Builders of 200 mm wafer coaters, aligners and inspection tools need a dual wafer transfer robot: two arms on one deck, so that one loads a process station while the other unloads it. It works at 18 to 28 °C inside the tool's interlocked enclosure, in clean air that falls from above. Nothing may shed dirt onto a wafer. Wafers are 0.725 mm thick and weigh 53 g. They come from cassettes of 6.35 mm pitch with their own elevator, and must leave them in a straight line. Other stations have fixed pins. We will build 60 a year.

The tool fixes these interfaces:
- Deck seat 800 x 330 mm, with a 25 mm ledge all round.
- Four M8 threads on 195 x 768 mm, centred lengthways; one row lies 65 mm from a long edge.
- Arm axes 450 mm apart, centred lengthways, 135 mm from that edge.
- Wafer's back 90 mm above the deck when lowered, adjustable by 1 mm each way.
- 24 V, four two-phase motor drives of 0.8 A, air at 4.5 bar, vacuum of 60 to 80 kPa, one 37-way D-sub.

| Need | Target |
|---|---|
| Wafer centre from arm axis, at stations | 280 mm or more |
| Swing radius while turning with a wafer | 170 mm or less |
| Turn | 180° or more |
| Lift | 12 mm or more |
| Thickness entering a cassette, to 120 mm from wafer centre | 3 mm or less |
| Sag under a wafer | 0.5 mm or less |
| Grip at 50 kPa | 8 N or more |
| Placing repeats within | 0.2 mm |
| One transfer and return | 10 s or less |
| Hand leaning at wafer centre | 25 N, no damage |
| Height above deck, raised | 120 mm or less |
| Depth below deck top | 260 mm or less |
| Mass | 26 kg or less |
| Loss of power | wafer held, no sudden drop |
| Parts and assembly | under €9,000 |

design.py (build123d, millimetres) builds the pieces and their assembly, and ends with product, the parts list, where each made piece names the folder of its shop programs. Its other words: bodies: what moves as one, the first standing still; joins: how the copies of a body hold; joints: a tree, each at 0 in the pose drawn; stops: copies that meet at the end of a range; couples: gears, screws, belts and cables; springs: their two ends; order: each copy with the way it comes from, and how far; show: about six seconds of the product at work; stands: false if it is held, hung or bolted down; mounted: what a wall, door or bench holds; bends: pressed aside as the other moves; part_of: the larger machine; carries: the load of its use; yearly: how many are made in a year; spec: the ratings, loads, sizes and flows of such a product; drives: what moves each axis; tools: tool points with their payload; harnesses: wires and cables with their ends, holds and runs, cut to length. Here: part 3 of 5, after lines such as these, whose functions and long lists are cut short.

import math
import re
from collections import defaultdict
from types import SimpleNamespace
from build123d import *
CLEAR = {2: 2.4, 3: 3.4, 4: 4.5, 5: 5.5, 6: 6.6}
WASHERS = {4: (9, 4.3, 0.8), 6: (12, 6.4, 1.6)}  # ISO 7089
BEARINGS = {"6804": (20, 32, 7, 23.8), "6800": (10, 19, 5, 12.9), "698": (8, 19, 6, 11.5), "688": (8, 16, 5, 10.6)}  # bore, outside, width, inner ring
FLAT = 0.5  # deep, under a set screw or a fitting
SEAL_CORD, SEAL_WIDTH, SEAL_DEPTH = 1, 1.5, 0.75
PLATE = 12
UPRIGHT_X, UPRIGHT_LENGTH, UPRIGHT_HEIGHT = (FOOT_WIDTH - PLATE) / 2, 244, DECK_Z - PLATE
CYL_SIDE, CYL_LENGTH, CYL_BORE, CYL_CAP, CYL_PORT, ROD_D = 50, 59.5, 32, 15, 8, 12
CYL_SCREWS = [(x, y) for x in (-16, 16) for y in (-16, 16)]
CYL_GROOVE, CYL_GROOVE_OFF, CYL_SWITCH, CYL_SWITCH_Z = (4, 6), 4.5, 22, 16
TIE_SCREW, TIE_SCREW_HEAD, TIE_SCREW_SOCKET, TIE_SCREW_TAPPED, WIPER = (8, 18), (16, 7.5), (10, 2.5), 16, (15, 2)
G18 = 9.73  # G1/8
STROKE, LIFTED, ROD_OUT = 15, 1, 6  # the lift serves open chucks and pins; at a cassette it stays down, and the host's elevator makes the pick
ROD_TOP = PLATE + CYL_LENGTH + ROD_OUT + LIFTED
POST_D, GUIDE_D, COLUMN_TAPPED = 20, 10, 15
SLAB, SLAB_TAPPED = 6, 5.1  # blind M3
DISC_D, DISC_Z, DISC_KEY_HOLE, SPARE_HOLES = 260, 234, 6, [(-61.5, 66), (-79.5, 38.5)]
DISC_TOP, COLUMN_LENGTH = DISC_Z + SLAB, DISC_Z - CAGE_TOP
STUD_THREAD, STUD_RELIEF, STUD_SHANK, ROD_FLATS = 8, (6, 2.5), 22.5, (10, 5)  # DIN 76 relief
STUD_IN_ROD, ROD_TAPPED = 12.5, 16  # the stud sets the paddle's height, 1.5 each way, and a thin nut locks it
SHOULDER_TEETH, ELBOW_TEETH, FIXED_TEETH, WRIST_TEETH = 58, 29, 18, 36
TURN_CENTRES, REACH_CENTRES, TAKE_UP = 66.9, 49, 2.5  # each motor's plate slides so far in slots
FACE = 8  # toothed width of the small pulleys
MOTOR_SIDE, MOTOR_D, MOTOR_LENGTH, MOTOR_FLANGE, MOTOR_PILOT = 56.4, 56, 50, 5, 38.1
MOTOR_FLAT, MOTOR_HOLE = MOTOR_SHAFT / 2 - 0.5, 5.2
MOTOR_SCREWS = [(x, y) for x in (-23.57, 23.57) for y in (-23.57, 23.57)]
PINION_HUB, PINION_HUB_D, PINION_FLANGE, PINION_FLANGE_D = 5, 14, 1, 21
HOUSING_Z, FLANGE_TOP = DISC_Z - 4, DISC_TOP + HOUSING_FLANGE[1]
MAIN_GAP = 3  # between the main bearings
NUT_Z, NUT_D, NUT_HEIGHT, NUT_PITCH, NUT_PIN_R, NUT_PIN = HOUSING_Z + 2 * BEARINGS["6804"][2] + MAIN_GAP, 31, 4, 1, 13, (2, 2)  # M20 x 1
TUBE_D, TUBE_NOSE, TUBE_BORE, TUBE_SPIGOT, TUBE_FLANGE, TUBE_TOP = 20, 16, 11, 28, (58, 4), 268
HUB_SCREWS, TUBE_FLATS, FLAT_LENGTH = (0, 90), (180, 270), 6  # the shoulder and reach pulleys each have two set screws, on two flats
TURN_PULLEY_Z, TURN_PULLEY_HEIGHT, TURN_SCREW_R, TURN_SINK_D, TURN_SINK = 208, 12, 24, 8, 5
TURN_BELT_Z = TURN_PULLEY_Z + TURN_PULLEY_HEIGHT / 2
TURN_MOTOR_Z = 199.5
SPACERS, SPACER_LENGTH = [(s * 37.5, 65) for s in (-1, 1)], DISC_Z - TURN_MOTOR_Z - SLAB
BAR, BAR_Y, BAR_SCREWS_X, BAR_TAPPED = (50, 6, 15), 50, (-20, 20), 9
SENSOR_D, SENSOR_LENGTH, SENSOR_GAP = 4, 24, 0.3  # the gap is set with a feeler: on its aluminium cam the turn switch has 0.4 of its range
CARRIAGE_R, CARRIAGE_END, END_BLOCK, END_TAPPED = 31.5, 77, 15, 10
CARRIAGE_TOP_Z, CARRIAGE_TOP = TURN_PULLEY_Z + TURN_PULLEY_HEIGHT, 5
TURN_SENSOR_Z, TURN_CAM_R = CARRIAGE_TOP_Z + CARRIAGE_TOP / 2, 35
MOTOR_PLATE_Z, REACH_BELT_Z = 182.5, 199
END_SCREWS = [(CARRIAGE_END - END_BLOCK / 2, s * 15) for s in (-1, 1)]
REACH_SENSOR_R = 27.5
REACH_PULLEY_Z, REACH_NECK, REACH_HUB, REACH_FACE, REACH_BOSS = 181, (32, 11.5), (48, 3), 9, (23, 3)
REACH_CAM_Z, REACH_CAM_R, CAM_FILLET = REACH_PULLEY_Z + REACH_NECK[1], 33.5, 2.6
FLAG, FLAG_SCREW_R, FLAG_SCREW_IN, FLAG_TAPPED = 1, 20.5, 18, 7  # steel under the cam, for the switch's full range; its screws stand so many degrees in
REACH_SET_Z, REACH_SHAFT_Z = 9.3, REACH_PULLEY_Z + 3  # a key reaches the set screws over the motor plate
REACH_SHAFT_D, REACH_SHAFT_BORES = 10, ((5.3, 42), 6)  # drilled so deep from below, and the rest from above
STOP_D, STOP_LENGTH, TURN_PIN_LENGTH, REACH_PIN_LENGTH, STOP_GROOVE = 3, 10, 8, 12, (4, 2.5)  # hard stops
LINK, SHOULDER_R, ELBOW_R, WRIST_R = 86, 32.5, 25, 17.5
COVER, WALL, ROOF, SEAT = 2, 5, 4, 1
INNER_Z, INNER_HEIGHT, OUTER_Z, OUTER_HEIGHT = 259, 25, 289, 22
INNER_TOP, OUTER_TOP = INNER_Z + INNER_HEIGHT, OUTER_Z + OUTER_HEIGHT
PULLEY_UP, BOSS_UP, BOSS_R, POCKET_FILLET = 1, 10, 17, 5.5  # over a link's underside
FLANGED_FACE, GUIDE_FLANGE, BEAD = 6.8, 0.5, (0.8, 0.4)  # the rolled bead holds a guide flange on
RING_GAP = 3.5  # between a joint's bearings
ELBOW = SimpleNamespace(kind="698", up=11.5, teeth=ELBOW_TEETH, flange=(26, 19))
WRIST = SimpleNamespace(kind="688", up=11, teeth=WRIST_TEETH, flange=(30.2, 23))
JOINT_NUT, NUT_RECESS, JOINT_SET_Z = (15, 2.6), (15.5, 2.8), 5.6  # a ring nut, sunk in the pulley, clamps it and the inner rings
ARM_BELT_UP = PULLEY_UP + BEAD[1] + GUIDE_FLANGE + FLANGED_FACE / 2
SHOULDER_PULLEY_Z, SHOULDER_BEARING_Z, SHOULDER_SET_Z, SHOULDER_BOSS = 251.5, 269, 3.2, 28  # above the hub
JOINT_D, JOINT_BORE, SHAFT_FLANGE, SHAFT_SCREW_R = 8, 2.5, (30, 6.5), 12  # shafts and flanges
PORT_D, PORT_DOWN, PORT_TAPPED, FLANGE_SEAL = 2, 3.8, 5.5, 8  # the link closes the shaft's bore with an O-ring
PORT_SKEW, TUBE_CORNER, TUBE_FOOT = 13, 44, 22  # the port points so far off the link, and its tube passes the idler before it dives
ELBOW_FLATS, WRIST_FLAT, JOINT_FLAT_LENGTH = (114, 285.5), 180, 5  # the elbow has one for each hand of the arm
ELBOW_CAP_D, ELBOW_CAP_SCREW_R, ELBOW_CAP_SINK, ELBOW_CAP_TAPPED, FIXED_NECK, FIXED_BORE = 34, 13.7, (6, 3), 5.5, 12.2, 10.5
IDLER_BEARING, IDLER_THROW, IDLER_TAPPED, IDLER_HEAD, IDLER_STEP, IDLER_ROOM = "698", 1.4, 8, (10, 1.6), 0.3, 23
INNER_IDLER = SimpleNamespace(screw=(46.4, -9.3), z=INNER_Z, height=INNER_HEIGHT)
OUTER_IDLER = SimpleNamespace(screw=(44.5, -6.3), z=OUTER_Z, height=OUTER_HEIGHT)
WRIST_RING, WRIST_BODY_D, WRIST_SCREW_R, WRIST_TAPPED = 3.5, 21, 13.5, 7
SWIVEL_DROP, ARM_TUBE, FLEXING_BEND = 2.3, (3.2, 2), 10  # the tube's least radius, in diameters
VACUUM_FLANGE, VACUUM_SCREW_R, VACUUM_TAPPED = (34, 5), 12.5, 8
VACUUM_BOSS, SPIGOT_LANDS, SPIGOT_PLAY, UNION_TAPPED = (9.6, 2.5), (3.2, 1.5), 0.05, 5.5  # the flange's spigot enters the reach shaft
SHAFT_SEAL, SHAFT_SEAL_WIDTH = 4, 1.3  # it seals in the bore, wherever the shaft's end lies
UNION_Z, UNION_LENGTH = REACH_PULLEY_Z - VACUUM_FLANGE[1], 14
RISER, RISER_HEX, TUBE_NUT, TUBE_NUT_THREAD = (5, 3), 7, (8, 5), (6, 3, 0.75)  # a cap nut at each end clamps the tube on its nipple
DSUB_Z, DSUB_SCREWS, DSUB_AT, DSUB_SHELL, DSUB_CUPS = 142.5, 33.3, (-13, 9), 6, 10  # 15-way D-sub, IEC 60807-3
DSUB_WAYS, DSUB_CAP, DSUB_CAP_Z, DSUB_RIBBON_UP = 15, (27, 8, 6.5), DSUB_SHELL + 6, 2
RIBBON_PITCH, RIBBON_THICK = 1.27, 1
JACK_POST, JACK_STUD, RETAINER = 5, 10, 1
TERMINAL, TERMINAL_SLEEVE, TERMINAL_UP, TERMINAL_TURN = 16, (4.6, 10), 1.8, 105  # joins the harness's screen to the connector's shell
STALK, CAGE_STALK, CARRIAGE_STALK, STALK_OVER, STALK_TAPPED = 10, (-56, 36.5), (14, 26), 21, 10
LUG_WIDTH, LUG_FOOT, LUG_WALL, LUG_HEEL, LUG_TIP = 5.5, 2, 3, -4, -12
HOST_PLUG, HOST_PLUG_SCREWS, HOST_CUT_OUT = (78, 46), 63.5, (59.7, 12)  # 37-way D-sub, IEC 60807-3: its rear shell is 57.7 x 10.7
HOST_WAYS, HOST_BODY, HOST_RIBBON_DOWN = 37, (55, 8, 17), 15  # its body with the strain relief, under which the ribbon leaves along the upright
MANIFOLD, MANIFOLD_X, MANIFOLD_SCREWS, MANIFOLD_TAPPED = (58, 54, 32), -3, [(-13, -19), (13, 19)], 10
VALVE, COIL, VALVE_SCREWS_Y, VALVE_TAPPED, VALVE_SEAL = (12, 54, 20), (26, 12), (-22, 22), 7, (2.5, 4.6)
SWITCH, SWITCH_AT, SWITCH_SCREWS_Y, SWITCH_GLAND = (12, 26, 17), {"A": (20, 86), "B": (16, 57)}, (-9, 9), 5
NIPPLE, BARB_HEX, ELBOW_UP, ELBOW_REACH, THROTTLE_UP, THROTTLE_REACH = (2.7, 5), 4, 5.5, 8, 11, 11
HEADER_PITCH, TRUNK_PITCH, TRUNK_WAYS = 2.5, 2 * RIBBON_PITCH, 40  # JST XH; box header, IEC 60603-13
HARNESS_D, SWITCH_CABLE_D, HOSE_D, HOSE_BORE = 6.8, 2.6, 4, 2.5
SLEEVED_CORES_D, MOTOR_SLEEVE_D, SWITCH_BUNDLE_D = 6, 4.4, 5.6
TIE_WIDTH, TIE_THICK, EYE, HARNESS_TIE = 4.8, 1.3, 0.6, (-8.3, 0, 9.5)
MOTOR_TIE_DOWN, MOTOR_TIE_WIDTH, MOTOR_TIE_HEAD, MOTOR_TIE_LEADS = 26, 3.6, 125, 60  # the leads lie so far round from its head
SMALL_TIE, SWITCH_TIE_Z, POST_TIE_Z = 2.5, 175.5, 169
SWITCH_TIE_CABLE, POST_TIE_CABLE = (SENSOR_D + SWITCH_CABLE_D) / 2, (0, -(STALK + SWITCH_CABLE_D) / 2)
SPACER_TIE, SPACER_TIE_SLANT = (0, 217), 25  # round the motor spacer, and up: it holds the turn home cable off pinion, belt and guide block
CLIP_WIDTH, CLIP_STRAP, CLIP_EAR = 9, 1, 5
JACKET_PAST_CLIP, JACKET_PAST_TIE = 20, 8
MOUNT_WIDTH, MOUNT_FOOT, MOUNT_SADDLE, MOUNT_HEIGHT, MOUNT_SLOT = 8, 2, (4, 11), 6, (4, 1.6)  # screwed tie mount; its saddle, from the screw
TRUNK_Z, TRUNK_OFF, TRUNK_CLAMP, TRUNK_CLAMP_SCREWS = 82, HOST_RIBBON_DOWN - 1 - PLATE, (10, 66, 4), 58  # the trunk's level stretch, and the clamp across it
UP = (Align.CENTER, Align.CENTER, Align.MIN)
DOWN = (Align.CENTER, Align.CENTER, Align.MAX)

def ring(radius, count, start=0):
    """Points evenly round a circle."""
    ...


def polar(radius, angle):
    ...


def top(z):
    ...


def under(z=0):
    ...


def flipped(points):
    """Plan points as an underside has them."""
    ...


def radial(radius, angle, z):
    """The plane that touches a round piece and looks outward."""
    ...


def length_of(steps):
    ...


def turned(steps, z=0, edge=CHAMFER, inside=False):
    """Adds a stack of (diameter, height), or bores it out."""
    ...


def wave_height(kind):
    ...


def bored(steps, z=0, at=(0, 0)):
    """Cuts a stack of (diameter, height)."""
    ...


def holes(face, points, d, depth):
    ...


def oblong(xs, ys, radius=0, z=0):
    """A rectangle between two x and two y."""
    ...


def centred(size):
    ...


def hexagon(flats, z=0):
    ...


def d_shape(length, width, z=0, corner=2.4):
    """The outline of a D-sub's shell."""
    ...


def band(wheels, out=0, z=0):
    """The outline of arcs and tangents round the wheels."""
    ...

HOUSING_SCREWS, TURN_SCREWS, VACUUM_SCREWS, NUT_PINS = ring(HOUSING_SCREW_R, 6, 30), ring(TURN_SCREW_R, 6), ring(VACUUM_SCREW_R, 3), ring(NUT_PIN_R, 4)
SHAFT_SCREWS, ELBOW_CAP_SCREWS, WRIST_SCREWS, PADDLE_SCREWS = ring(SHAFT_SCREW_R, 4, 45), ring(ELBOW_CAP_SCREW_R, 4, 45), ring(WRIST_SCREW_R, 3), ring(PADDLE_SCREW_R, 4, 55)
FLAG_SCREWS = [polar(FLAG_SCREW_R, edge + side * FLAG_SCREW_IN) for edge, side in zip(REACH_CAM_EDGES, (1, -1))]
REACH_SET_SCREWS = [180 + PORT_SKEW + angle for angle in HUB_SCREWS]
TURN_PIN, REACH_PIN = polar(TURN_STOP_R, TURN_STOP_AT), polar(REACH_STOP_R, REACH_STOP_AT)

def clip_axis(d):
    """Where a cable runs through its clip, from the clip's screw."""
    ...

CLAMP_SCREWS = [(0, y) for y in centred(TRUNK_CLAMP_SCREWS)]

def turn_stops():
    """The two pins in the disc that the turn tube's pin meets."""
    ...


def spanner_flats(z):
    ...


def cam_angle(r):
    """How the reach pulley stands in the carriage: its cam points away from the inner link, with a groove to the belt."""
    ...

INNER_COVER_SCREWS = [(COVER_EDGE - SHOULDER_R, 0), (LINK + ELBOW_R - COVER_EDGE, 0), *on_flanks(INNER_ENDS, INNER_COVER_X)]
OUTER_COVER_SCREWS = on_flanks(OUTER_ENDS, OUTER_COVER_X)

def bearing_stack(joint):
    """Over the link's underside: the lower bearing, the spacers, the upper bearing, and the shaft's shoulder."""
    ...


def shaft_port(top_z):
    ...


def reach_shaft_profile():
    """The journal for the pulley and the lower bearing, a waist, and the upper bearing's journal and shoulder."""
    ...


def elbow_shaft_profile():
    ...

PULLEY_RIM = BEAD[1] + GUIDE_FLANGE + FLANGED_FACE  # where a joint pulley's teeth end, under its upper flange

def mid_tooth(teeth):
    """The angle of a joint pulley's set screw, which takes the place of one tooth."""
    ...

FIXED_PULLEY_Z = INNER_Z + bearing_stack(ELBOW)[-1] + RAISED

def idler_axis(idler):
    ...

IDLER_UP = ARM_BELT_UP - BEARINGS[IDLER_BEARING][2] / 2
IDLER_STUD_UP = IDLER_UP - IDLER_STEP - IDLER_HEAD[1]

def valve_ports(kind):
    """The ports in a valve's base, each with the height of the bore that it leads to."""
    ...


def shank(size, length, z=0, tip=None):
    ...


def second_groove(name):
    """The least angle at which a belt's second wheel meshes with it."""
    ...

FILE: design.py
def make_cylinder_body():
    """Its ports face +x; the other three sides have two switch grooves each."""
    half, (head_d, head) = CYL_SIDE / 2, TIE_SCREW_HEAD
    with BuildPart() as body:
        extrude(oblong(centred(CYL_SIDE - 0.6), centred(CYL_SIDE - 0.6), 7.7), CYL_LENGTH)
        for z, height in ((0, CYL_CAP), (CYL_CAP + 0.3, CYL_LENGTH - 2 * CYL_CAP - 0.6), (CYL_LENGTH - CYL_CAP, CYL_CAP)):
            extrude(oblong(centred(CYL_SIDE), centred(CYL_SIDE), 8, z), height)
        with PolarLocations(half, 3, 90, 270):
            with Locations((0, CYL_GROOVE_OFF), (0, -CYL_GROOVE_OFF)):
                Box(2 * CYL_GROOVE[0], CYL_GROOVE[1], CYL_LENGTH, align=UP, mode=Mode.SUBTRACT)
        for end in (top(CYL_LENGTH), under()):  # the tie screws lie in open corners
            with Locations(end):
                with GridLocations(CYL_SIDE, CYL_SIDE, 2, 2):
                    Box(19, 19, head, align=DOWN, mode=Mode.SUBTRACT)
            holes(end, CYL_SCREWS, head_d + 0.6, head)
            holes(end, CYL_SCREWS, TIE_SCREW[0], head + TIE_SCREW[1] + 2)
        bored([(ROD_D, CYL_CAP - 5), (CYL_BORE, CYL_LENGTH - 2 * CYL_CAP), (ROD_D + 4, CYL_CAP - 5), (ROD_D + 0.1, 5 - WIPER[1]), WIPER], 5)
        for z in (CYL_PORT, CYL_LENGTH - CYL_PORT):
            holes(radial(half, 0, z), [(0, 0)], G18, 7)
            holes(radial(half, 0, z), [(0, 0)], 3, half)
    return body.part


def make_tie_screw():
    """Holds an end cap of the cylinder, and takes a mounting screw in its head."""
    (head_d, head), (key, socket) = TIE_SCREW_HEAD, TIE_SCREW_SOCKET
    with BuildPart() as screw:
        shank(*TIE_SCREW)
        Cylinder(head_d / 2, head, align=UP)
        fillet(screw.edges().sort_by(Axis.Z)[-1], 1.5)
        extrude(hexagon(key, head), -socket, mode=Mode.SUBTRACT)
        holes(top(head), [(0, 0)], 6, TIE_SCREW_TAPPED)
    return screw.part


def make_cylinder_rod():
    """Piston and rod; the origin is the rod's end."""
    piston = CYL_LENGTH - 2 * CYL_CAP - STROKE
    rod = STROKE + CYL_CAP + ROD_OUT
    with BuildPart() as part:
        turned([(CYL_BORE - 0.1, piston), (ROD_D, rod)], -piston - rod)
        spanner_flats(-ROD_FLATS[1])
        holes(top(0), [(0, 0)], STUD_THREAD, ROD_TAPPED)
    return part.part


def make_cylinder_switch():
    with BuildPart() as switch:
        Box(*CYL_GROOVE, CYL_SWITCH, align=UP)
    return switch.part


def side_barb(z, reach, d=NIPPLE[0], bore=1.6):
    """A hose nipple along +x, open to the axis."""
    with Locations(radial(0, 0, z)):
        Cylinder(d / 2, reach, align=UP)
        Cylinder(bore / 2, reach, align=UP, mode=Mode.SUBTRACT)


def make_throttle():
    with BuildPart() as throttle:
        turned([(G18, 5), (14, 1.5), (8, 14.5)], -5)
        extrude(hexagon(13, 1.5), 5.5)
        extrude(hexagon(7, 16), 8)
        side_barb(THROTTLE_UP, THROTTLE_REACH)
        bored([(3, 17)], -5)
    return throttle.part


def make_barb(thread, flats, height, nipple):
    with BuildPart() as fitting:
        shank(thread, 3.5)
        extrude(hexagon(flats), height)
        turned([(nipple, NIPPLE[1])], height, 0)
        bored([(nipple - 0.9, height + 8.5)], -3.5)
    return fitting.part


def make_riser_barb():
    with BuildPart() as fitting:
        shank(5, 3.5)
        extrude(hexagon(8), RISER_HEX)
        turned([TUBE_NUT_THREAD[:2], (RISER[1], NIPPLE[1])], RISER_HEX, 0)
        bored([(2.1, 3.5 + RISER_HEX + TUBE_NUT_THREAD[1] + NIPPLE[1])], -3.5)
    return fitting.part


def make_tube_nut():
    flats, height = TUBE_NUT
    with BuildPart() as nut:
        turned([(flats + 2, 1.5)], edge=0.2)
        extrude(hexagon(flats), height)
        bored([TUBE_NUT_THREAD[:2], (RISER[0], height)])
    return nut.part


def make_barb_elbow():
    with BuildPart() as elbow:
        shank(5, 3.5)
        extrude(hexagon(7), 2.5)
        extrude(oblong(centred(5), centred(5), 0.8, 2.5), 6)
        side_barb(ELBOW_UP, ELBOW_REACH)
        bored([(2.5, 10.2)], -3.5)
    return elbow.part


def make_blanking_plug():
    with BuildPart() as plug:
        shank(5, 4)
        turned([(8, 3)])
        extrude(hexagon(2.5, 3), -2.5, mode=Mode.SUBTRACT)
    return plug.part


def make_push_in_fitting():
    with BuildPart() as fitting:
        shank(5, 4)
        extrude(hexagon(10), 4)
        turned([(9.8, 10.5), (6, 1.1), (8, 1.1)], 4, 0.2)
        bored([(2.5, 5.7), (4.2, 15)], -4)
    return fitting.part


def make_swivel_stud():
    """Screws up into the end of a shaft at z = 0."""
    with BuildPart() as stud:
        turned([(3, 7.5)], -4, 0)
        extrude(hexagon(5, -4), -1.3)
        bored([(1.5, 6.5)], -3)
        holes(radial(1.5, 0, -SWIVEL_DROP), [(0, 0)], 1.1, 3)
    return stud.part


def make_swivel_ring():
    with BuildPart() as banjo:
        turned([(8, 3.7)], -3.95)
        side_barb(-SWIVEL_DROP, 9, ARM_TUBE[1], 1.1)
        bored([(3.06, 0.9), (4.4, 1.5), (3.06, 1.3)], -3.95)
    return banjo.part


def make_arm_tube(height):
    """From the flange's barb, past the idler and down between the belt's runs, to the swivel at the far end of a link of that height."""
    high, low = height - ROOF + SEAT - PORT_DOWN, PULLEY_UP - SWIVEL_DROP
    start, corner = ((*polar(radius, PORT_SKEW), high) for radius in (SHAFT_FLANGE[0] / 2 - FLAT + 3, TUBE_CORNER + OUTER_HEIGHT - height))
    with BuildPart() as tube:
        with BuildLine() as path:
            FilletPolyline(start, corner, (LINK - TUBE_FOOT, 0, low), (LINK - 4.2, 0, low), radius=FLEXING_BEND * ARM_TUBE[0])
        with BuildSketch(Plane(start, z_dir=polar(1, PORT_SKEW))):
            Circle(ARM_TUBE[0] / 2)
            Circle(ARM_TUBE[1] / 2, mode=Mode.SUBTRACT)
        sweep(path=path.line)
    return tube.part


def make_union_rotor():
    with BuildPart() as rotor:
        turned([(6, 8), (13, 3), (5, 4)], -11, 0.2)
        bored([(2.5, 15)], -11)
    return rotor.part


def make_union_case():
    nipple = [(RISER[1], NIPPLE[1]), TUBE_NUT_THREAD[:2]]
    length = UNION_LENGTH + length_of(nipple)
    with BuildPart() as case:
        turned([*nipple, (14, UNION_LENGTH - 3.2)], -length, 0.2)
        bored([(2.1, length - 11.1), (6.06, 8)], -length)
    return case.part


def make_home_switch():
    """Its face is at z = 0."""
    with BuildPart() as switch:
        turned([(SENSOR_D, SENSOR_LENGTH)], -SENSOR_LENGTH, 0.2)
    return switch.part


def dsub_flange(screws, z):
    extrude(oblong(centred(screws + 5.9), centred(12.5), 1, z), 1)
    holes(top(z + 1), [(x, 0) for x in centred(screws)], 3.1, 1)


def dsub_pins(ways):
    """A D-sub's pin numbers as they follow each other along its two rows, and so across a ribbon."""
    return [1 + k // 2 + k % 2 * (ways + 1) // 2 for k in range(ways)]


SOLDER_CUPS = {pin: (1.37 * (k - (DSUB_WAYS - 1) / 2), 1.42 if k % 2 else -1.42, -DSUB_CUPS) for k, pin in enumerate(dsub_pins(DSUB_WAYS))}


def make_dsub_socket():
    """The flange's front is at z = 0, the solder cups below."""
    with BuildPart() as socket:
        dsub_flange(DSUB_SCREWS, -1)
        extrude(d_shape(DSUB_SCREWS - 8.7, 7.9, 0), DSUB_SHELL)
        extrude(d_shape(DSUB_SCREWS - 5.5, 10.7, -1), -4)
        with Locations(*SOLDER_CUPS.values()):
            Cylinder(0.8, 5, align=UP)
    return socket.part


def make_host_socket():
    """Pressed onto the trunk's ribbon. It has the pins, as the host's cable is the live side."""
    length, width, depth = HOST_BODY
    with BuildPart() as socket:
        dsub_flange(HOST_PLUG_SCREWS, -1)
        extrude(d_shape(HOST_PLUG_SCREWS - 7.2, 9.4, 0), DSUB_SHELL)
        extrude(d_shape(HOST_PLUG_SCREWS - 8.6, 8, 0), DSUB_SHELL, mode=Mode.SUBTRACT)
        extrude(d_shape(HOST_PLUG_SCREWS - 5.5, 10.7, -1), -4)
        extrude(oblong(centred(length), centred(width), 1, -1), -depth)
    return socket.part


def make_dsub_plug():
    with BuildPart() as plug:
        extrude(d_shape(DSUB_SCREWS - 7.2, 9.4, 0), DSUB_SHELL)
        extrude(d_shape(DSUB_SCREWS - 8.6, 8, 0), DSUB_SHELL, mode=Mode.SUBTRACT)
        with Locations((0, 0, DSUB_SHELL / 2)):  # dimples that earth the shell
            with GridLocations(4, 9.4, 3, 2):
                Box(1.6, 0.6, 3, mode=Mode.SUBTRACT)
        dsub_flange(DSUB_SCREWS, DSUB_SHELL)
        extrude(oblong(centred(27), centred(10.5), 1, DSUB_SHELL + 1), 5)
    return plug.part


def make_screw_retainer():
    """A clip over the edge of the plug's flange, which keeps the locking screw."""
    edge, width, thick = -6.25, 5, 1 + 2 * RETAINER
    with BuildPart() as clip:
        extrude(oblong(centred(width), (edge - RETAINER, 3)), thick)
        fillet(clip.edges().filter_by(Axis.X).group_by(Axis.Y)[0], 1.2)
        extrude(oblong(centred(width), (edge, 3), z=RETAINER), 1, mode=Mode.SUBTRACT)
        bored([(3.1, thick)])
    return clip.part


def make_dsub_cap():
    """Presses the ribbon onto the plug's contacts."""
    with BuildPart() as cap:
        Box(*DSUB_CAP, align=UP)
        with Locations((0, 0, DSUB_RIBBON_UP)):
            Box(20, DSUB_CAP[1], 1.4, mode=Mode.SUBTRACT)
    return cap.part


def make_transit_tie(side, tail):
    loop = [(0, 0, POST_D / 2), (-27, 12 * side, 1)]
    with BuildPart() as tie:
        extrude(band(loop, TIE_THICK), TIE_WIDTH)
        extrude(band(loop), TIE_WIDTH, mode=Mode.SUBTRACT)
        with Locations((-31, 13 * side, TIE_WIDTH / 2)):
            Box(7, 6, TIE_WIDTH + 1)
        with BuildSketch(Plane.XZ.offset(-15 * side)):
            Polygon(*tail[::-1], *[(x, z + TIE_WIDTH) for x, z in tail], align=None)
        extrude(amount=TIE_THICK / 2, both=True)
    return tie.part


def make_harness_tie():
    """Its eye lies under a lug's screw at the origin, and its loop holds the harness."""
    with BuildPart() as tie:
        extrude(band([(0, 0, 4.8), (-8, 0, 2)]), EYE)
        with Locations(Location(HARNESS_TIE, (90, 0, 0))):
            Cylinder(SLEEVED_CORES_D / 2 + 1, 3.6)
            with Locations((0, -6.5, 0)):
                Box(1, 5.6, 3.6)
            with Locations((1, 6, 0)):
                Box(5.5, 5, 5.5)
            Cylinder(SLEEVED_CORES_D / 2, 6, mode=Mode.SUBTRACT)
        bored([(3.2, EYE)])
    return tie.part


def make_cable_tie(held, head, width=SMALL_TIE):
    """Drawn tight round circles (x, y, r), and cut off at its head."""
    with BuildPart() as tie:
        extrude(band(held, 1), width)
        with Locations((*head, width / 2)):
            Box(width + 1.5, width + 2, width + 1.4)
        extrude(band(held, 0, -width), 3 * width, mode=Mode.SUBTRACT)
    return tie.part


UNDER_MOTOR_TIE = polar((MOTOR_D + MOTOR_SLEEVE_D) / 2, MOTOR_TIE_LEADS)


def make_motor_tie():
    """Round a motor, with room under it for the motor's leads."""
    return make_cable_tie([(0, 0, MOTOR_D / 2), (*UNDER_MOTOR_TIE, MOTOR_SLEEVE_D / 2)], (MOTOR_D / 2 + 2.6, 0), MOTOR_TIE_WIDTH)


def make_switch_tie():
    """Lashed at 45 degrees round the switch and its cable, which cross."""
    switch, cable = ([(x, y, d / 2) for y in centred(SMALL_TIE + d * (math.sqrt(2) - 1))] for x, d in ((0, SENSOR_D), (SWITCH_TIE_CABLE, SWITCH_CABLE_D)))
    return make_cable_tie([switch[0], *cable, switch[1]], (-SENSOR_D, 0))


def make_post_tie():
    corners = [(x, y, 0.2) for x, y in ring(STALK / math.sqrt(2) - 0.2, 4, -45)]
    return make_cable_tie([*corners, (*POST_TIE_CABLE, SWITCH_CABLE_D / 2)], (-7.5, 0))


def make_tie_mount():
    """Its screw is at the origin; the cable runs along x over the saddle, and the tie goes through under it."""
    with BuildPart() as mount:
        extrude(oblong((-MOUNT_WIDTH / 2, MOUNT_SADDLE[1]), centred(MOUNT_WIDTH), 1), MOUNT_FOOT)
        extrude(oblong(MOUNT_SADDLE, centred(MOUNT_WIDTH), 1), MOUNT_HEIGHT)
        with Locations((sum(MOUNT_SADDLE) / 2, 0, MOUNT_HEIGHT - MOUNT_FOOT)):
            Box(MOUNT_SLOT[0], MOUNT_WIDTH, MOUNT_SLOT[1], mode=Mode.SUBTRACT)
        bored([(CLEAR[3], MOUNT_FOOT)])
    return mount.part


def make_trunk_clamp():
    """The ribbon runs along x, and the screws press it between base and bridge."""
    with BuildPart() as clamp:
        extrude(oblong(*map(centred, TRUNK_CLAMP[:2]), 2), TRUNK_CLAMP[2])
        with Locations((0, 0, TRUNK_OFF)):
            Box(TRUNK_CLAMP[0], TRUNK_WAYS * RIBBON_PITCH, RIBBON_THICK, mode=Mode.SUBTRACT)
        holes(top(TRUNK_CLAMP[2]), CLAMP_SCREWS, CLEAR[3], TRUNK_CLAMP[2])
    return clamp.part


def make_cable_clip(d):
    """A P-clip with its screw at the origin; the cable runs along y."""
    with BuildPart() as clip:
        extrude(oblong((clip_axis(d)[0], CLIP_WIDTH / 2), centred(CLIP_WIDTH)), 2 * CLIP_STRAP)
        with Locations(Location(clip_axis(d), (90, 0, 0))):
            Cylinder(d / 2 + CLIP_STRAP, CLIP_WIDTH)
            Cylinder(d / 2, CLIP_WIDTH, mode=Mode.SUBTRACT)
        bored([(CLEAR[3], 2 * CLIP_STRAP)])
    return clip.part


def make_valve(kind):
    """A miniature sub-base valve, with a seal recess at each port and its coil on top; the lift valve has two."""
    (width, _, height), ports = VALVE, flipped(port[:2] for port in valve_ports(kind))
    with BuildPart() as valve:
        Box(*VALVE, align=UP)
        for ends in ((-COIL[0] / 2, -0.5), (0.5, COIL[0] / 2)) if kind == "lift" else [centred(COIL[0])]:
            extrude(oblong(centred(width), ends, 1.5, height), COIL[1])
        holes(under(), ports, VALVE_SEAL[1], SEAL_DEPTH)
        holes(under(), ports, 2, height / 2)
        holes(top(height), [(0, y) for y in VALVE_SCREWS_Y], 3.2, height)
    return valve.part


def make_vacuum_switch():
    """Its cable leaves by the gland on top, its hose nipple faces +y, and its spring cap and setting screw +x."""
    width, length, height = SWITCH
    with BuildPart() as switch:
        extrude(oblong(centred(width), centred(length), 2), height)
        extrude(hexagon(9, height), SWITCH_GLAND)
        cap = radial(width / 2, 0, 10)
        extrude(cap * hexagon(14), 9)
        with Locations(cap):
            Cylinder(2, 13, align=UP)
        with Locations(radial(length / 2, 90, height / 2)):
            Cylinder(NIPPLE[0] / 2, NIPPLE[1], align=UP)
        holes(radial(length / 2 + NIPPLE[1], 90, height / 2), [(0, 0)], 1.6, NIPPLE[1] + 1)
        holes(top(height), [(0, y) for y in SWITCH_SCREWS_Y], 3.2, height)
    return switch.part


def make_ring_terminal():
    sleeve_d, sleeve_length = TERMINAL_SLEEVE
    with BuildPart() as terminal:
        extrude(band([(0, 0, 2.9), (TERMINAL - sleeve_length, 0, 1.2)]), EYE)
        with Locations(radial(TERMINAL, 0, TERMINAL_UP)):
            Cone(TERMINAL_UP, sleeve_d / 2, sleeve_length, align=DOWN)
        bored([(3.2, EYE)])
    return terminal.part


# ======== Where every copy stands, in the order of assembly
# The pulleys' set screws, the idlers' screws and the lock and ring nuts go in with threadlocker, and fittings with thread sealant; only their threads are listed

PLACES, BODIES, JOINS = defaultdict(list), defaultdict(list, frame=[]), []
ABOVE, BELOW = (0, 0, 1), (0, 0, -1)
OVER = Rot(180, 0, 0)


def point(frame, *xyz):
    return [round(v, 3) for v in (frame * Pos(*xyz)).position]


def way(frame, *xyz):
    return [round(v, 5) for v in ((frame * Pos(*xyz)).position - frame.position).normalized()]


def line_end(copy, by, frame, at=(0, 0, 0), out=ABOVE):
    """Where a wire or hose leaves a copy."""
    return {"on": copy, "by": by, "at": point(frame, *at), "out": way(frame, *out)}


def elbow_end(copy, place):
    return line_end(copy, "fitting", place, (ELBOW_REACH, 0, ELBOW_UP), (1, 0, 0))

def spots(frame, points, z, turn=Location()):
    return [frame * Pos(x, y, z) * turn for x, y in points]


def on_flat(frame, d, angle, z, length):
    """The place of a set screw whose tip bears on a shaft's flat."""
    return frame * radial(d / 2 - FLAT + length, angle, z).location


def pin_at(frame, at, z):
    """The place of a stop pin, with its slot in the line of the load."""
    return frame * Pos(*at, z) * Rot(Z=math.degrees(math.atan2(at[1], at[0])))


class Bench:
    """A sub-assembly, and the steps that build it."""

    def __init__(self, name):
        self.name, self.steps = name, []

    @staticmethod
    def copy(piece, body, place):
        PLACES[piece].append(place)
        BODIES[body].append(f"{piece}-{len(PLACES[piece])}")
        return BODIES[body][-1]

    def step(self, copies, come, **how):
        screw = re.search(r"M\d+x(\d+)", copies[0])  # a screw travels its own length
        straight = {"from": list(come), "travel": int(screw[1]) + 2 if screw else 30}
        self.steps.append({"put": copies, **({} if "in_place" in how or "path" in how else straight), **how})

    def put(self, piece, body, place, come=None, **how):
        """One copy, which comes along its own z unless told otherwise."""
        copy = self.copy(piece, body, place)
        self.step([copy], come or way(place, *ABOVE), **how)
        return copy

    def each(self, piece, body, places, come=None, **how):
        copies = [self.copy(piece, body, place) for place in places]
        self.step(copies, come or way(places[0], *ABOVE), **how)
        return copies

    def unit(self, parts, come, **how):
        copies = [self.copy(*part) for part in parts]
        self.step(copies, come, **how)
        return copies

    def bearing(self, kind, place, inner_body, outer_body, come, **how):
        return self.unit([(f"Bearing {kind} inner ring", inner_body, place), (f"Bearing {kind} outer ring", outer_body, place)], come, **how)

    def belt(self, piece, body, place):
        return self.put(piece, body, place, in_place="threaded")  # it is endless, and is slipped over its pulleys while slack

    def take(self, other, come, **how):
        self.steps.append({"group": other.name, "steps": other.steps})
        self.step(["@" + other.name], come, **how)

    def last(self):
        """What the latest step put: a harness that is laid now names it."""
        return self.steps[-1]["put"][0]


def passage(frame, at, along):
    return {"at": point(frame, *at), "along": way(frame, *along)}


def jacket_end(hold, body, over):
    """A cable is stripped so far over the hold that grips its jacket, and in line with it."""
    up = Vector(hold["along"]) * math.copysign(1, hold["along"][2])
    return {"by": "strip", "body": body, **passage(Pos(*hold["at"]), up * over, up)}


def fit_clip(b, d, place, body="frame", **how):
    """A P-clip, sprung over its line and screwed down. Gives the hold."""
    clip = b.put(f"Cable clip {d}", body, place, **how)
    b.put("Cap screw M3x8", body, place * Pos(Z=2 * CLIP_STRAP))
    return {"by": clip, **passage(place, clip_axis(d), (0, 1, 0))}


def fit_mount(b, d, place, body="frame"):
    """A tie mount for a bundle of that size. Gives the hold."""
    mount = b.put("Tie mount", body, place)
    b.put("Cap screw M3x8", body, place * Pos(Z=MOUNT_FOOT))
    return {"tie": mount, **passage(place, (sum(MOUNT_SADDLE) / 2, 0, MOUNT_HEIGHT + d / 2), (1, 0, 0))}


def fit_motor_tie(b, piece, body, motor_at, case):
    place = motor_at * Pos(Z=-MOTOR_TIE_DOWN) * Rot(Z=MOTOR_TIE_HEAD)
    tie = b.put(piece, body, place, in_place="tied")
    JOINS.append([tie, case, "tie"])
    return {"by": tie, **passage(place, (*UNDER_MOTOR_TIE, MOTOR_TIE_WIDTH / 2), BELOW)}


def press_bearing(rings, housing):
    JOINS.append([rings[1], housing, "press"])


def bond_bearing(rings, housing):
    JOINS.append([rings[1], housing, "glue"])


def fit_sprung_pair(b, name, spacer, kind, lower_at, gap, inner_body, outer_body, housing):
    """The upper bearing is pressed onto the housing's shoulder; spacer, wave washer and the sliding bearing come from below."""
    gap_at = lower_at * Pos(Z=BEARINGS[kind][2])
    press_bearing(b.bearing(kind, gap_at * Pos(Z=gap), inner_body, outer_body, ABOVE), housing)
    b.put(spacer, inner_body, gap_at, BELOW)
    b.put(f"{name} wave washer", outer_body, gap_at, BELOW)
    bond_bearing(b.bearing(kind, lower_at, inner_body, outer_body, BELOW), housing)


def set_out(r):
    """The frames and body names of one robot."""
    r.hand = math.copysign(1, r.fold)
    r.cage_at = r.base * Pos(0, 0, r.raised)
    r.carriage_at = r.cage_at * Rot(0, 0, r.carriage)
    r.shoulder_at = r.carriage_at * Pos(Z=SHOULDER_PULLEY_Z) * Rot(Z=TUBE_FLATS[0])
    r.inner_at = r.cage_at * Rot(0, 0, r.heading + r.fold)
    r.outer_at = r.inner_at * Pos(LINK, 0, 0) * Rot(0, 0, -2 * r.fold)
    r.elbow_shaft_at = r.outer_at * Pos(Z=INNER_Z + PULLEY_UP) * Rot(Z=PORT_SKEW)
    r.wrist_at = r.outer_at * Pos(LINK, 0, 0)
    r.paddle_at = r.wrist_at * Rot(0, 0, r.fold + r.parked)
    r.cylinder_at = r.base * Pos(0, 0, PLATE) * Rot(0, 0, r.ports)
    r.rod_at = r.cage_at * Pos(Z=ROD_TOP) * Rot(Z=r.ports)
    r.cage_plug_at = r.cage_at * Pos(*CAGE_STALK, DSUB_Z)
    r.carriage_plug_at = r.carriage_at * Pos(*CARRIAGE_STALK, DSUB_Z) * Rot(0, 0, 90)
    r.turn_motor_at = r.cage_at * Pos(0, TURN_CENTRES, TURN_MOTOR_Z)
    r.reach_motor_at = r.carriage_at * Pos(REACH_CENTRES, 0, MOTOR_PLATE_Z)
    r.ends, r.holds, r.laid_after = {}, {}, {}  # for the wiring, gathered as the pieces are fitted
    r.cage, r.turning, r.inner, r.outer, r.wrist, r.hand_body, r.turn_rotor, r.reach_rotor, r.inner_idler, r.outer_idler = (
        f"{body} {r.name}" for body in ("cage", "carriage", "inner link", "outer link", "wrist", "paddle", "turn rotor", "reach rotor", "inner idler", "outer idler"))


def build_joint_pulley(piece, body, place):
    """A pulley with its guide flanges rolled on."""
    wheel = Bench(f"{piece.lower()} on {body}")
    wheel.pulley = wheel.put(piece, body, place)
    for z, come in ((PULLEY_RIM, ABOVE), (BEAD[1], BELOW)):
        JOINS.append([wheel.pulley, wheel.put(f"{piece} flange", body, place * Pos(Z=z), come), "stake"])
    return wheel


def fit_joint_pulley(b, wheel, joint, body, place):
    """The flanged pulley, the nut that clamps it against the bearings, and its set screw."""
    b.take(wheel, BELOW, travel=45)
    b.put("Joint nut", body, place * Pos(Z=NUT_RECESS[1]) * OVER)
    b.put("Set screw M3x6", body, on_flat(place, JOINT_D, mid_tooth(joint.teeth), JOINT_SET_Z, 6), travel=12)
    return wheel.pulley


def build_outer_link(r):
    b, at, wrist = Bench(f"forearm {r.name}"), r.outer_at, r.wrist_at
    b.put("Outer link", r.outer, at * Pos(Z=OUTER_Z))
    lower_at, pulley_at = (wrist * Pos(Z=OUTER_Z + up) for up in (WRIST.up, PULLEY_UP))
    housing = b.put("Wrist housing", r.outer, lower_at)
    b.each("Slotted screw M3x8", r.outer, spots(wrist, WRIST_SCREWS, OUTER_TOP + WRIST_RING))
    fit_sprung_pair(b, "Wrist", "Joint spacer", WRIST.kind, lower_at, RING_GAP, r.wrist, r.outer, housing)
    r.wrist_shaft = b.put("Wrist shaft", r.wrist, pulley_at * Rot(Z=mid_tooth(WRIST_TEETH) - WRIST_FLAT))
    shaft = Bench(f"elbow shaft {r.name}")
    shaft.put("Elbow shaft", r.outer, r.elbow_shaft_at)
    barb = shaft.put("Barb M3", r.outer, r.elbow_shaft_at * shaft_port(elbow_shaft_profile().length).location)
    shaft.put("Flange seal", r.outer, at * Pos(Z=OUTER_TOP - ROOF + SEAT - SEAL_DEPTH / 2))
    b.take(shaft, BELOW)
    b.each("Slotted screw M3x8", r.outer, spots(at, SHAFT_SCREWS, OUTER_TOP, Rot(Z=90)))
    wheel = build_joint_pulley("Wrist pulley", r.wrist, pulley_at)
    r.outer_belt = wheel.belt("Outer belt", r.outer, at * Pos(Z=OUTER_Z + ARM_BELT_UP))  # it goes in with the pulley, and is 5 too long until the idler does
    r.wrist_pulley = fit_joint_pulley(b, wheel, WRIST, r.wrist, pulley_at)
    fit_swivel(b, wrist, at, OUTER_Z, r.wrist, r.outer, "Outer link tube", barb)
    fixed, elbow = Bench(f"fixed pulley {r.name}"), r.inner_at * Pos(LINK, 0, 0)
    cap = fixed.put("Elbow cap", r.inner, elbow * Pos(Z=INNER_TOP))
    r.fixed_pulley = fixed.put("Fixed pulley", r.inner, at * Pos(Z=FIXED_PULLEY_Z) * Rot(Z=second_groove("Outer")))
    JOINS.append([r.fixed_pulley, cap, "glue"])  # retaining compound, good for 12 N m: the neck is too thin for a press fit
    b.take(fixed, BELOW, travel=40)
    r.outer_idler_ring = fit_idler(b, "Idler stud", OUTER_IDLER, at, r.outer, r.outer_idler)
    b.put("Outer cover", r.outer, at * Pos(Z=OUTER_Z - COVER), BELOW, travel=40)
    b.each("Cover screw M2x6", r.outer, spots(at, OUTER_COVER_SCREWS, OUTER_Z - COVER, OVER))
    return b


def fit_idler(b, piece, idler, link_at, link_body, body):
    """The bearing lies on the stud's head, in retaining compound; the screw is tightened last, with the stud turned until the belt is taut."""
    roller, place = Bench(f"stud with {body}"), link_at * Pos(*idler_axis(idler), idler.z)
    stud = roller.put(piece, link_body, place * Pos(Z=IDLER_STUD_UP))
    inner, outer = roller.bearing(IDLER_BEARING, place * Pos(Z=IDLER_UP), link_body, body, ABOVE)
    JOINS.append([inner, stud, "glue"])
    b.take(roller, BELOW)
    b.put("Slotted screw M3x10", link_body, link_at * Pos(*idler.screw, idler.z + idler.height) * Rot(Z=-45))
    return outer


def fit_swivel(b, joint, link_at, link_z, shaft_body, link_body, tube, barb):
    place = joint * Pos(Z=link_z + PULLEY_UP) * Rot(Z=180)
    _, banjo = b.unit([("Swivel stud", shaft_body, place), ("Swivel ring", link_body, place)], BELOW)
    hose = b.put(tube, link_body, link_at * Pos(Z=link_z), in_place="threaded")
    JOINS.extend([[hose, barb, "press"], [hose, banjo, "press"]])


def build_arm(r):
    b, at = Bench(f"arm {r.name}"), r.inner_at
    elbow, shaft_at = at * Pos(LINK, 0, 0), at * Pos(Z=REACH_SHAFT_Z) * Rot(Z=PORT_SKEW)
    link = b.put("Inner link", r.inner, at * Pos(Z=INNER_Z))
    shaft = Bench(f"reach shaft {r.name}")
    shaft.put("Reach shaft", r.inner, shaft_at)
    barb = shaft.put("Barb M3", r.inner, shaft_at * shaft_port(reach_shaft_profile().length).location)
    shaft.put("Flange seal", r.inner, at * Pos(Z=INNER_TOP - ROOF + SEAT - SEAL_DEPTH / 2))
    b.take(shaft, BELOW)
    b.each("Slotted screw M3x8", r.inner, spots(at, SHAFT_SCREWS, INNER_TOP))
    r.inner_idler_ring = fit_idler(b, "Inner idler stud", INNER_IDLER, at, r.inner, r.inner_idler)
    lower_at, gap_at, upper_at, _ = (elbow * Pos(Z=INNER_Z + up) for up in bearing_stack(ELBOW))
    press_bearing(b.bearing(ELBOW.kind, lower_at, r.outer, r.inner, ABOVE), link)
    b.put("Elbow spacer", r.inner, gap_at)
    b.put("Joint spacer", r.outer, gap_at)
    b.put("Elbow wave washer", r.inner, upper_at * Pos(Z=-wave_height(ELBOW.kind)))
    bond_bearing(b.bearing(ELBOW.kind, upper_at, r.outer, r.inner, ABOVE), link)
    b.take(build_outer_link(r), ABOVE)
    b.each("Cap screw M3x16", r.inner, spots(elbow, ELBOW_CAP_SCREWS, INNER_Z + BOSS_UP + ELBOW_CAP_SINK[1], OVER))
    pulley_at = r.elbow_shaft_at * Rot(Z=ELBOW_FLATS[r.hand < 0] - mid_tooth(ELBOW_TEETH))
    r.elbow_pulley = fit_joint_pulley(b, build_joint_pulley("Elbow pulley", r.outer, pulley_at), ELBOW, r.outer, pulley_at)
    fit_swivel(b, elbow, at, INNER_Z, r.outer, r.inner, "Inner link tube", barb)
    wheel = Bench(f"shoulder pulley {r.name}")
    r.shoulder_pulley = wheel.put("Shoulder pulley", r.turning, r.shoulder_at)
    press_bearing(wheel.bearing("6800", at * Pos(Z=SHOULDER_BEARING_Z), r.inner, r.turning, ABOVE), r.shoulder_pulley)
    b.take(wheel, BELOW, travel=100)
    r.inner_belt = b.belt("Inner belt", r.inner, at * Pos(Z=INNER_Z + ARM_BELT_UP))  # round the elbow pulley first; with the idler backed off it slides up the unflanged shoulder pulley
    b.put("Inner cover", r.inner, at * Pos(Z=INNER_Z - COVER), BELOW)
    b.each("Cover screw M2x6", r.inner, spots(at, INNER_COVER_SCREWS, INNER_Z - COVER, OVER))
    return b


def fit_motor(b, bell, place, body, rotor, belt_up, pinion_turn):
    """A stepper with its pinion, under its plate."""
    unit, pinion_at = Bench(f"stepper with {rotor}"), place * Pos(Z=belt_up - FACE / 2 - PINION_FLANGE - PINION_HUB) * Rot(Z=pinion_turn)
    _, *motor = unit.unit([(bell, body, place), ("Stepper case", body, place), ("Stepper shaft", rotor, place * Rot(Z=pinion_turn))], BELOW)
    pinion = unit.put("Pinion", rotor, pinion_at)
    unit.put("Set screw M3x4", rotor, pinion_at * radial(MOTOR_FLAT + 4, 0, PINION_HUB / 2).location)
    b.take(unit, BELOW)
    b.each("Cap screw M5x10", body, spots(place, MOTOR_SCREWS, -MOTOR_FLANGE, OVER))
    return motor, pinion


def dsub_at(post_at):
    return post_at * Plane((*DSUB_AT, 0), x_dir=(0, 0, 1), z_dir=(0, 1, 0)).location


def terminal_at(post_at):
    """On the upper jack post's stud, behind the lug."""
    return dsub_at(post_at) * Pos(DSUB_SCREWS / 2, 0, -1 - LUG_WALL) * OVER * Rot(Z=TERMINAL_TURN)


DSUB_ENDS = [(x, 0) for x in centred(DSUB_SCREWS)]


def build_connector_post(name, post, body, at, post_place, tied):
    """A post with two lugs for a D-sub socket; on the cage, the harness's tie lies under the lower lug's screw."""
    b = Bench(name)
    b.post = b.put(post, body, post_place)
    lugs = [at * Pos(-STALK / 2, 0, z) for z in centred(DSUB_SCREWS)]
    b.each("Connector lug", body, lugs, way(at, -1, 0, 0))
    screws = [lug * radial(LUG_FOOT, 180, 0).location for lug in lugs]
    if tied:
        b.tie = {"by": b.put("Harness tie", body, screws[0]), **passage(screws[0], HARNESS_TIE, (0, 1, 0))}
        screws[0] = screws[0] * Pos(Z=EYE)
    b.each("Cap screw M3x8", body, screws)
    return b


def fit_socket(b, body, at):
    """It comes from the front, and its wires pass between the lugs."""
    return b.put("Ribbon socket", body, dsub_at(at), travel=12), b.each("Jack post", body, spots(dsub_at(at), DSUB_ENDS, 0), travel=12)


def fit_ribbon_plug(b, name, body, at, socket, side):
    """Gives the ribbon's end, which leaves the cap toward that side."""
    plug, place = Bench(name), dsub_at(at)
    _, cap = plug.unit([("Ribbon plug", body, place), ("Ribbon plug cap", body, place * Pos(Z=DSUB_CAP_Z))], way(place, *ABOVE))
    plug.each("Screw retainer", body, spots(place, DSUB_ENDS, JACK_POST), way(place, 0, -1, 0))
    b.take(plug, way(place, *ABOVE), travel=10)
    b.each("Plug screw M3x6", body, spots(place, DSUB_ENDS, DSUB_SHELL + 1 + RETAINER))
    return {**line_end(socket, f"D-sub {DSUB_WAYS}", place, (0, side * DSUB_CAP[1] / 2, DSUB_CAP_Z + DSUB_RIBBON_UP)),
            "drawn": cap, "exit": way(place, 0, side, 0), "row": way(place, 1, 0, 0)}


def build_drive(r):
    """The disc, with all that hangs under it and the arm above."""
    b, at, turning = Bench(f"drive {r.name}"), r.cage_at, r.carriage_at
    disc = b.put("Disc", r.cage, at * Pos(Z=DISC_Z))
    r.turn_stops = b.each("Stop pin", r.cage, [pin_at(at, stop, DISC_TOP - STOP_LENGTH) for stop in turn_stops()])
    JOINS.extend([pin, disc, "press"] for pin in r.turn_stops)
    housing = b.put("Bearing housing", r.cage, at * Pos(Z=HOUSING_Z))
    b.each("Slotted screw M3x8", r.cage, spots(at, HOUSING_SCREWS, FLANGE_TOP))
    b.put("Sensor bar", r.cage, at * Pos(0, BAR_Y, DISC_Z - BAR[2]), BELOW)
    b.each("Cross screw M3x12", r.cage, spots(at, [(x, BAR_Y) for x in BAR_SCREWS_X], DISC_TOP))
    fit_sprung_pair(b, "Turn", "Turn spacer", "6804", at * Pos(Z=HOUSING_Z), MAIN_GAP, r.turning, r.cage, housing)

    spindle = Bench(f"spindle {r.name}")
    tube = spindle.put("Turn tube", r.turning, turning * Pos(Z=TURN_PULLEY_Z))
    r.turn_pin = spindle.put("Turn pin", r.turning, pin_at(turning, TURN_PIN, CARRIAGE_TOP_Z + CARRIAGE_TOP))
    JOINS.append([r.turn_pin, tube, "press"])
    spindle.put("Carriage top", r.turning, turning * Pos(Z=CARRIAGE_TOP_Z), BELOW)
    r.turn_pulley = spindle.put("Turn pulley", r.turning, turning * Pos(Z=TURN_PULLEY_Z), BELOW)
    r.reach_pin = spindle.put("Reach stop pin", r.turning, turning * Pos(*REACH_PIN, REACH_CAM_Z + REACH_HUB[1] + REACH_FACE - STOP_GROOVE[1] + 0.5), BELOW)
    JOINS.append([r.reach_pin, r.turn_pulley, "press"])
    spindle.each("Cap screw M4x16", r.turning, spots(turning, TURN_SCREWS, TURN_PULLEY_Z + TURN_SINK, OVER))
    spindle.put("Carriage block", r.turning, turning * Pos(CARRIAGE_END - END_BLOCK / 2, 0, MOTOR_PLATE_Z + SLAB), BELOW)
    washers = spots(turning, END_SCREWS, CARRIAGE_TOP_Z + CARRIAGE_TOP)
    spindle.each("Washer M4", r.turning, washers)
    spindle.each("Hex screw M4x12", r.turning, [place * Pos(Z=WASHERS[4][2]) for place in washers])  # with the cage raised, a spanner reaches them under the disc
    press_bearing(spindle.bearing("6800", at * Pos(Z=TURN_PULLEY_Z), r.inner, r.turning, BELOW), tube)
    b.take(spindle, BELOW, travel=60)
    b.put("Lock nut", r.turning, turning * Pos(Z=NUT_Z))
    place = at * Pos(0, TURN_CAM_R + SENSOR_GAP, TURN_SENSOR_Z) * Rot(90, 0, 0)
    r.ends["turn home"] = line_end(b.put("Turn home switch", r.cage, place, way(at, 0, 1, 0)), "lead", place, (0, 0, -SENSOR_LENGTH), BELOW)
    b.put("Set screw M3x6", r.cage, at * Pos(0, BAR_Y, TURN_SENSOR_Z + SENSOR_D / 2 + 6))

    spacers = b.each("Motor spacer", r.cage, spots(at, SPACERS, TURN_MOTOR_Z + SLAB), BELOW)
    b.each("Countersunk screw M6x16", r.cage, spots(at, SPACERS, DISC_TOP))
    place = at * Pos(*SPACERS[1]) * radial(POST_D / 2, *SPACER_TIE).location * Rot(Z=-SPACER_TIE_SLANT)
    r.holds["spacer tie"] = {"tie": spacers[1], **passage(place, (0, 0, SWITCH_CABLE_D / 2), (1, 0, 0)), "after": b.last()}
    motor = Bench(f"turn motor {r.name}")
    motor.put("Turn motor plate", r.cage, r.turn_motor_at)
    r.turn_motor, r.turn_pinion = fit_motor(motor, "Turn motor bell", r.turn_motor_at, r.cage, r.turn_rotor, TURN_BELT_Z - TURN_MOTOR_Z, second_groove("Turn"))
    b.take(motor, BELOW, travel=60)
    b.each("Washer M6", r.cage, spots(at, SPACERS, TURN_MOTOR_Z, OVER))
    b.each("Cap screw M6x20", r.cage, spots(at, SPACERS, TURN_MOTOR_Z - WASHERS[6][2], OVER))
    r.turn_belt = b.belt("Turn belt", r.cage, at * Pos(Z=TURN_BELT_Z))
    r.holds["motor tie"] = fit_motor_tie(b, "Motor tie", r.cage, r.turn_motor_at, r.turn_motor[0])

    b.take(build_arm(r), ABOVE, travel=100)
    for angle in HUB_SCREWS:
        b.put("Set screw M4x10", r.turning, on_flat(r.shoulder_at, TUBE_NOSE, angle, SHOULDER_SET_Z, 10), travel=14)
    wheel, pulley_at = Bench(f"reach pulley {r.name}"), turning * Pos(Z=REACH_PULLEY_Z) * Rot(Z=cam_angle(r))
    r.reach_pulley = wheel.put("Reach pulley", r.inner, pulley_at)
    wheel.put("Home flag", r.inner, pulley_at * Pos(Z=REACH_NECK[1] - FLAG), BELOW)
    wheel.each("Cover screw M2x6", r.inner, spots(pulley_at, FLAG_SCREWS, REACH_NECK[1] - FLAG, OVER))
    b.take(wheel, BELOW)
    for angle in REACH_SET_SCREWS:
        b.put("Set screw M4x10", r.inner, on_flat(pulley_at, REACH_SHAFT_D, angle, REACH_SET_Z, 10), travel=13)
    motor = Bench(f"reach motor {r.name}")
    motor.put("Reach motor plate", r.turning, turning * Pos(Z=MOTOR_PLATE_Z))
    post_at = r.carriage_plug_at * Pos(Z=MOTOR_PLATE_Z - DSUB_Z) * OVER
    connector = build_connector_post(f"carriage connector {r.name}", "Carriage connector post", r.turning, r.carriage_plug_at, post_at, False)
    motor.take(connector, BELOW)
    motor.put("Countersunk screw M4x12", r.turning, turning * Pos(*CARRIAGE_STALK, MOTOR_PLATE_Z + SLAB))
    place = turning * Pos(-REACH_SENSOR_R, 0, REACH_CAM_Z - FLAG - SENSOR_GAP)
    switch = motor.put("Reach home switch", r.turning, place, BELOW)
    r.ends["reach home"] = line_end(switch, "lead", place, (0, 0, -SENSOR_LENGTH), BELOW)
    motor.put("Switch nut", r.turning, turning * Pos(-REACH_SENSOR_R, 0, MOTOR_PLATE_Z) * OVER)
    feed = Bench(f"vacuum flange {r.name}")
    feed.put("Vacuum flange", r.inner, pulley_at * Pos(Z=-VACUUM_FLANGE[1]))
    feed.put("Shaft seal", r.inner, pulley_at * Pos(Z=VACUUM_BOSS[1] + SPIGOT_LANDS[0] + SHAFT_SEAL_WIDTH / 2))
    b.take(feed, BELOW)
    b.each("Cap screw M3x10", r.inner, spots(pulley_at, VACUUM_SCREWS, -VACUUM_FLANGE[1], OVER))
    _, r.union = b.unit([("Union rotor", r.inner, at * Pos(Z=UNION_Z)), ("Union case", r.cage, at * Pos(Z=UNION_Z))], BELOW)
    r.reach_belt = b.belt("Reach belt", r.turning, turning * Pos(Z=REACH_BELT_Z))
    b.take(motor, BELOW, travel=60)
    b.each("Countersunk screw M4x12", r.turning, spots(turning, END_SCREWS, MOTOR_PLATE_Z, OVER))
    r.reach_motor, r.reach_pinion = fit_motor(b, "Reach motor bell", r.reach_motor_at, r.turning, r.reach_rotor, REACH_BELT_Z - MOTOR_PLATE_Z, second_groove("Reach"))
    r.laid_after["carriage"] = b.last()  # the leads are soldered to the socket before it goes onto its lugs
    r.carriage_socket, _ = fit_socket(b, r.turning, r.carriage_plug_at)
    if r.name == "B":
        r.holds["reach motor tie"] = fit_motor_tie(b, "Reach motor tie", r.turning, r.reach_motor_at, r.reach_motor[0])
    place = turning * Pos(-REACH_SENSOR_R, 0, SWITCH_TIE_Z)
    tie = b.put("Switch tie", r.turning, place * Rot(X=45) * Pos(Z=-SMALL_TIE / 2), in_place="tied")
    JOINS.append([tie, switch, "tie"])
    r.holds["switch tie"] = {"by": tie, **passage(place, (SWITCH_TIE_CABLE, 0, 0), (0, 1, 0))}
    place = turning * Pos(*CARRIAGE_STALK, POST_TIE_Z)
    tie = b.put("Post tie", r.turning, place, in_place="tied")
    JOINS.append([tie, connector.post, "tie"])
    r.holds["post tie"] = {"by": tie, **passage(place, (*POST_TIE_CABLE, SMALL_TIE / 2), (1, 0, -1))}
    r.ends["home jacket"] = jacket_end(r.holds["post tie"], r.turning, -JACKET_PAST_TIE)
    return b

def fit_cylinder(b, r):
    at, head = r.cylinder_at, TIE_SCREW_HEAD[1]
    screws = spots(at, CYL_SCREWS, CYL_LENGTH - head) + spots(at, CYL_SCREWS, head, OVER)
    unit = Bench(f"cylinder {r.name}")
    r.cylinder = unit.unit([("Cylinder body", "frame", at), ("Cylinder rod", r.cage, r.rod_at), ("Cylinder wiper", "frame", at * Pos(Z=CYL_LENGTH - WIPER[1])),
                            *[("Cylinder tie screw", "frame", place) for place in screws]], ABOVE)[:2]
    places = [at * radial(CYL_SIDE / 2, 0, z).location * Rot(Z=barb) for z, barb in zip((CYL_PORT, CYL_LENGTH - CYL_PORT), r.barbs)]
    for name, throttle, place in zip(("raise", "lower"), unit.each("Throttle", "frame", places), places):
        r.ends[f"{name} throttle"] = line_end(throttle, "fitting", place, (THROTTLE_REACH, 0, THROTTLE_UP), (1, 0, 0))
    side = at * Rot(Z=90 * r.switches) * Pos(CYL_SIDE / 2 - CYL_GROOVE[0] / 2, 0, 0)
    places = [side * Pos(0, CYL_GROOVE_OFF, CYL_SWITCH_Z), side * Pos(0, -CYL_GROOVE_OFF, CYL_SWITCH_Z + STROKE)]
    switches = unit.each("Cylinder switch", "frame", places)
    JOINS.extend([switch, r.cylinder[0], "clamp"] for switch in switches)  # its own screw locks it in the groove
    for name, switch, place, z, out in zip(("lowered", "raised"), switches, places, (0, CYL_SWITCH), (BELOW, ABOVE)):
        r.ends[name] = line_end(switch, "lead", place, (0, 0, z), out)
    b.take(unit, ABOVE)
    b.each("Countersunk screw M6x25", "frame", spots(r.base, CYL_SCREWS, 0, OVER))


MANIFOLD_AT, SERVICE_AT = Pos(MANIFOLD_X, 0, PLATE), Pos(UPRIGHT_X, 0, PLATE)
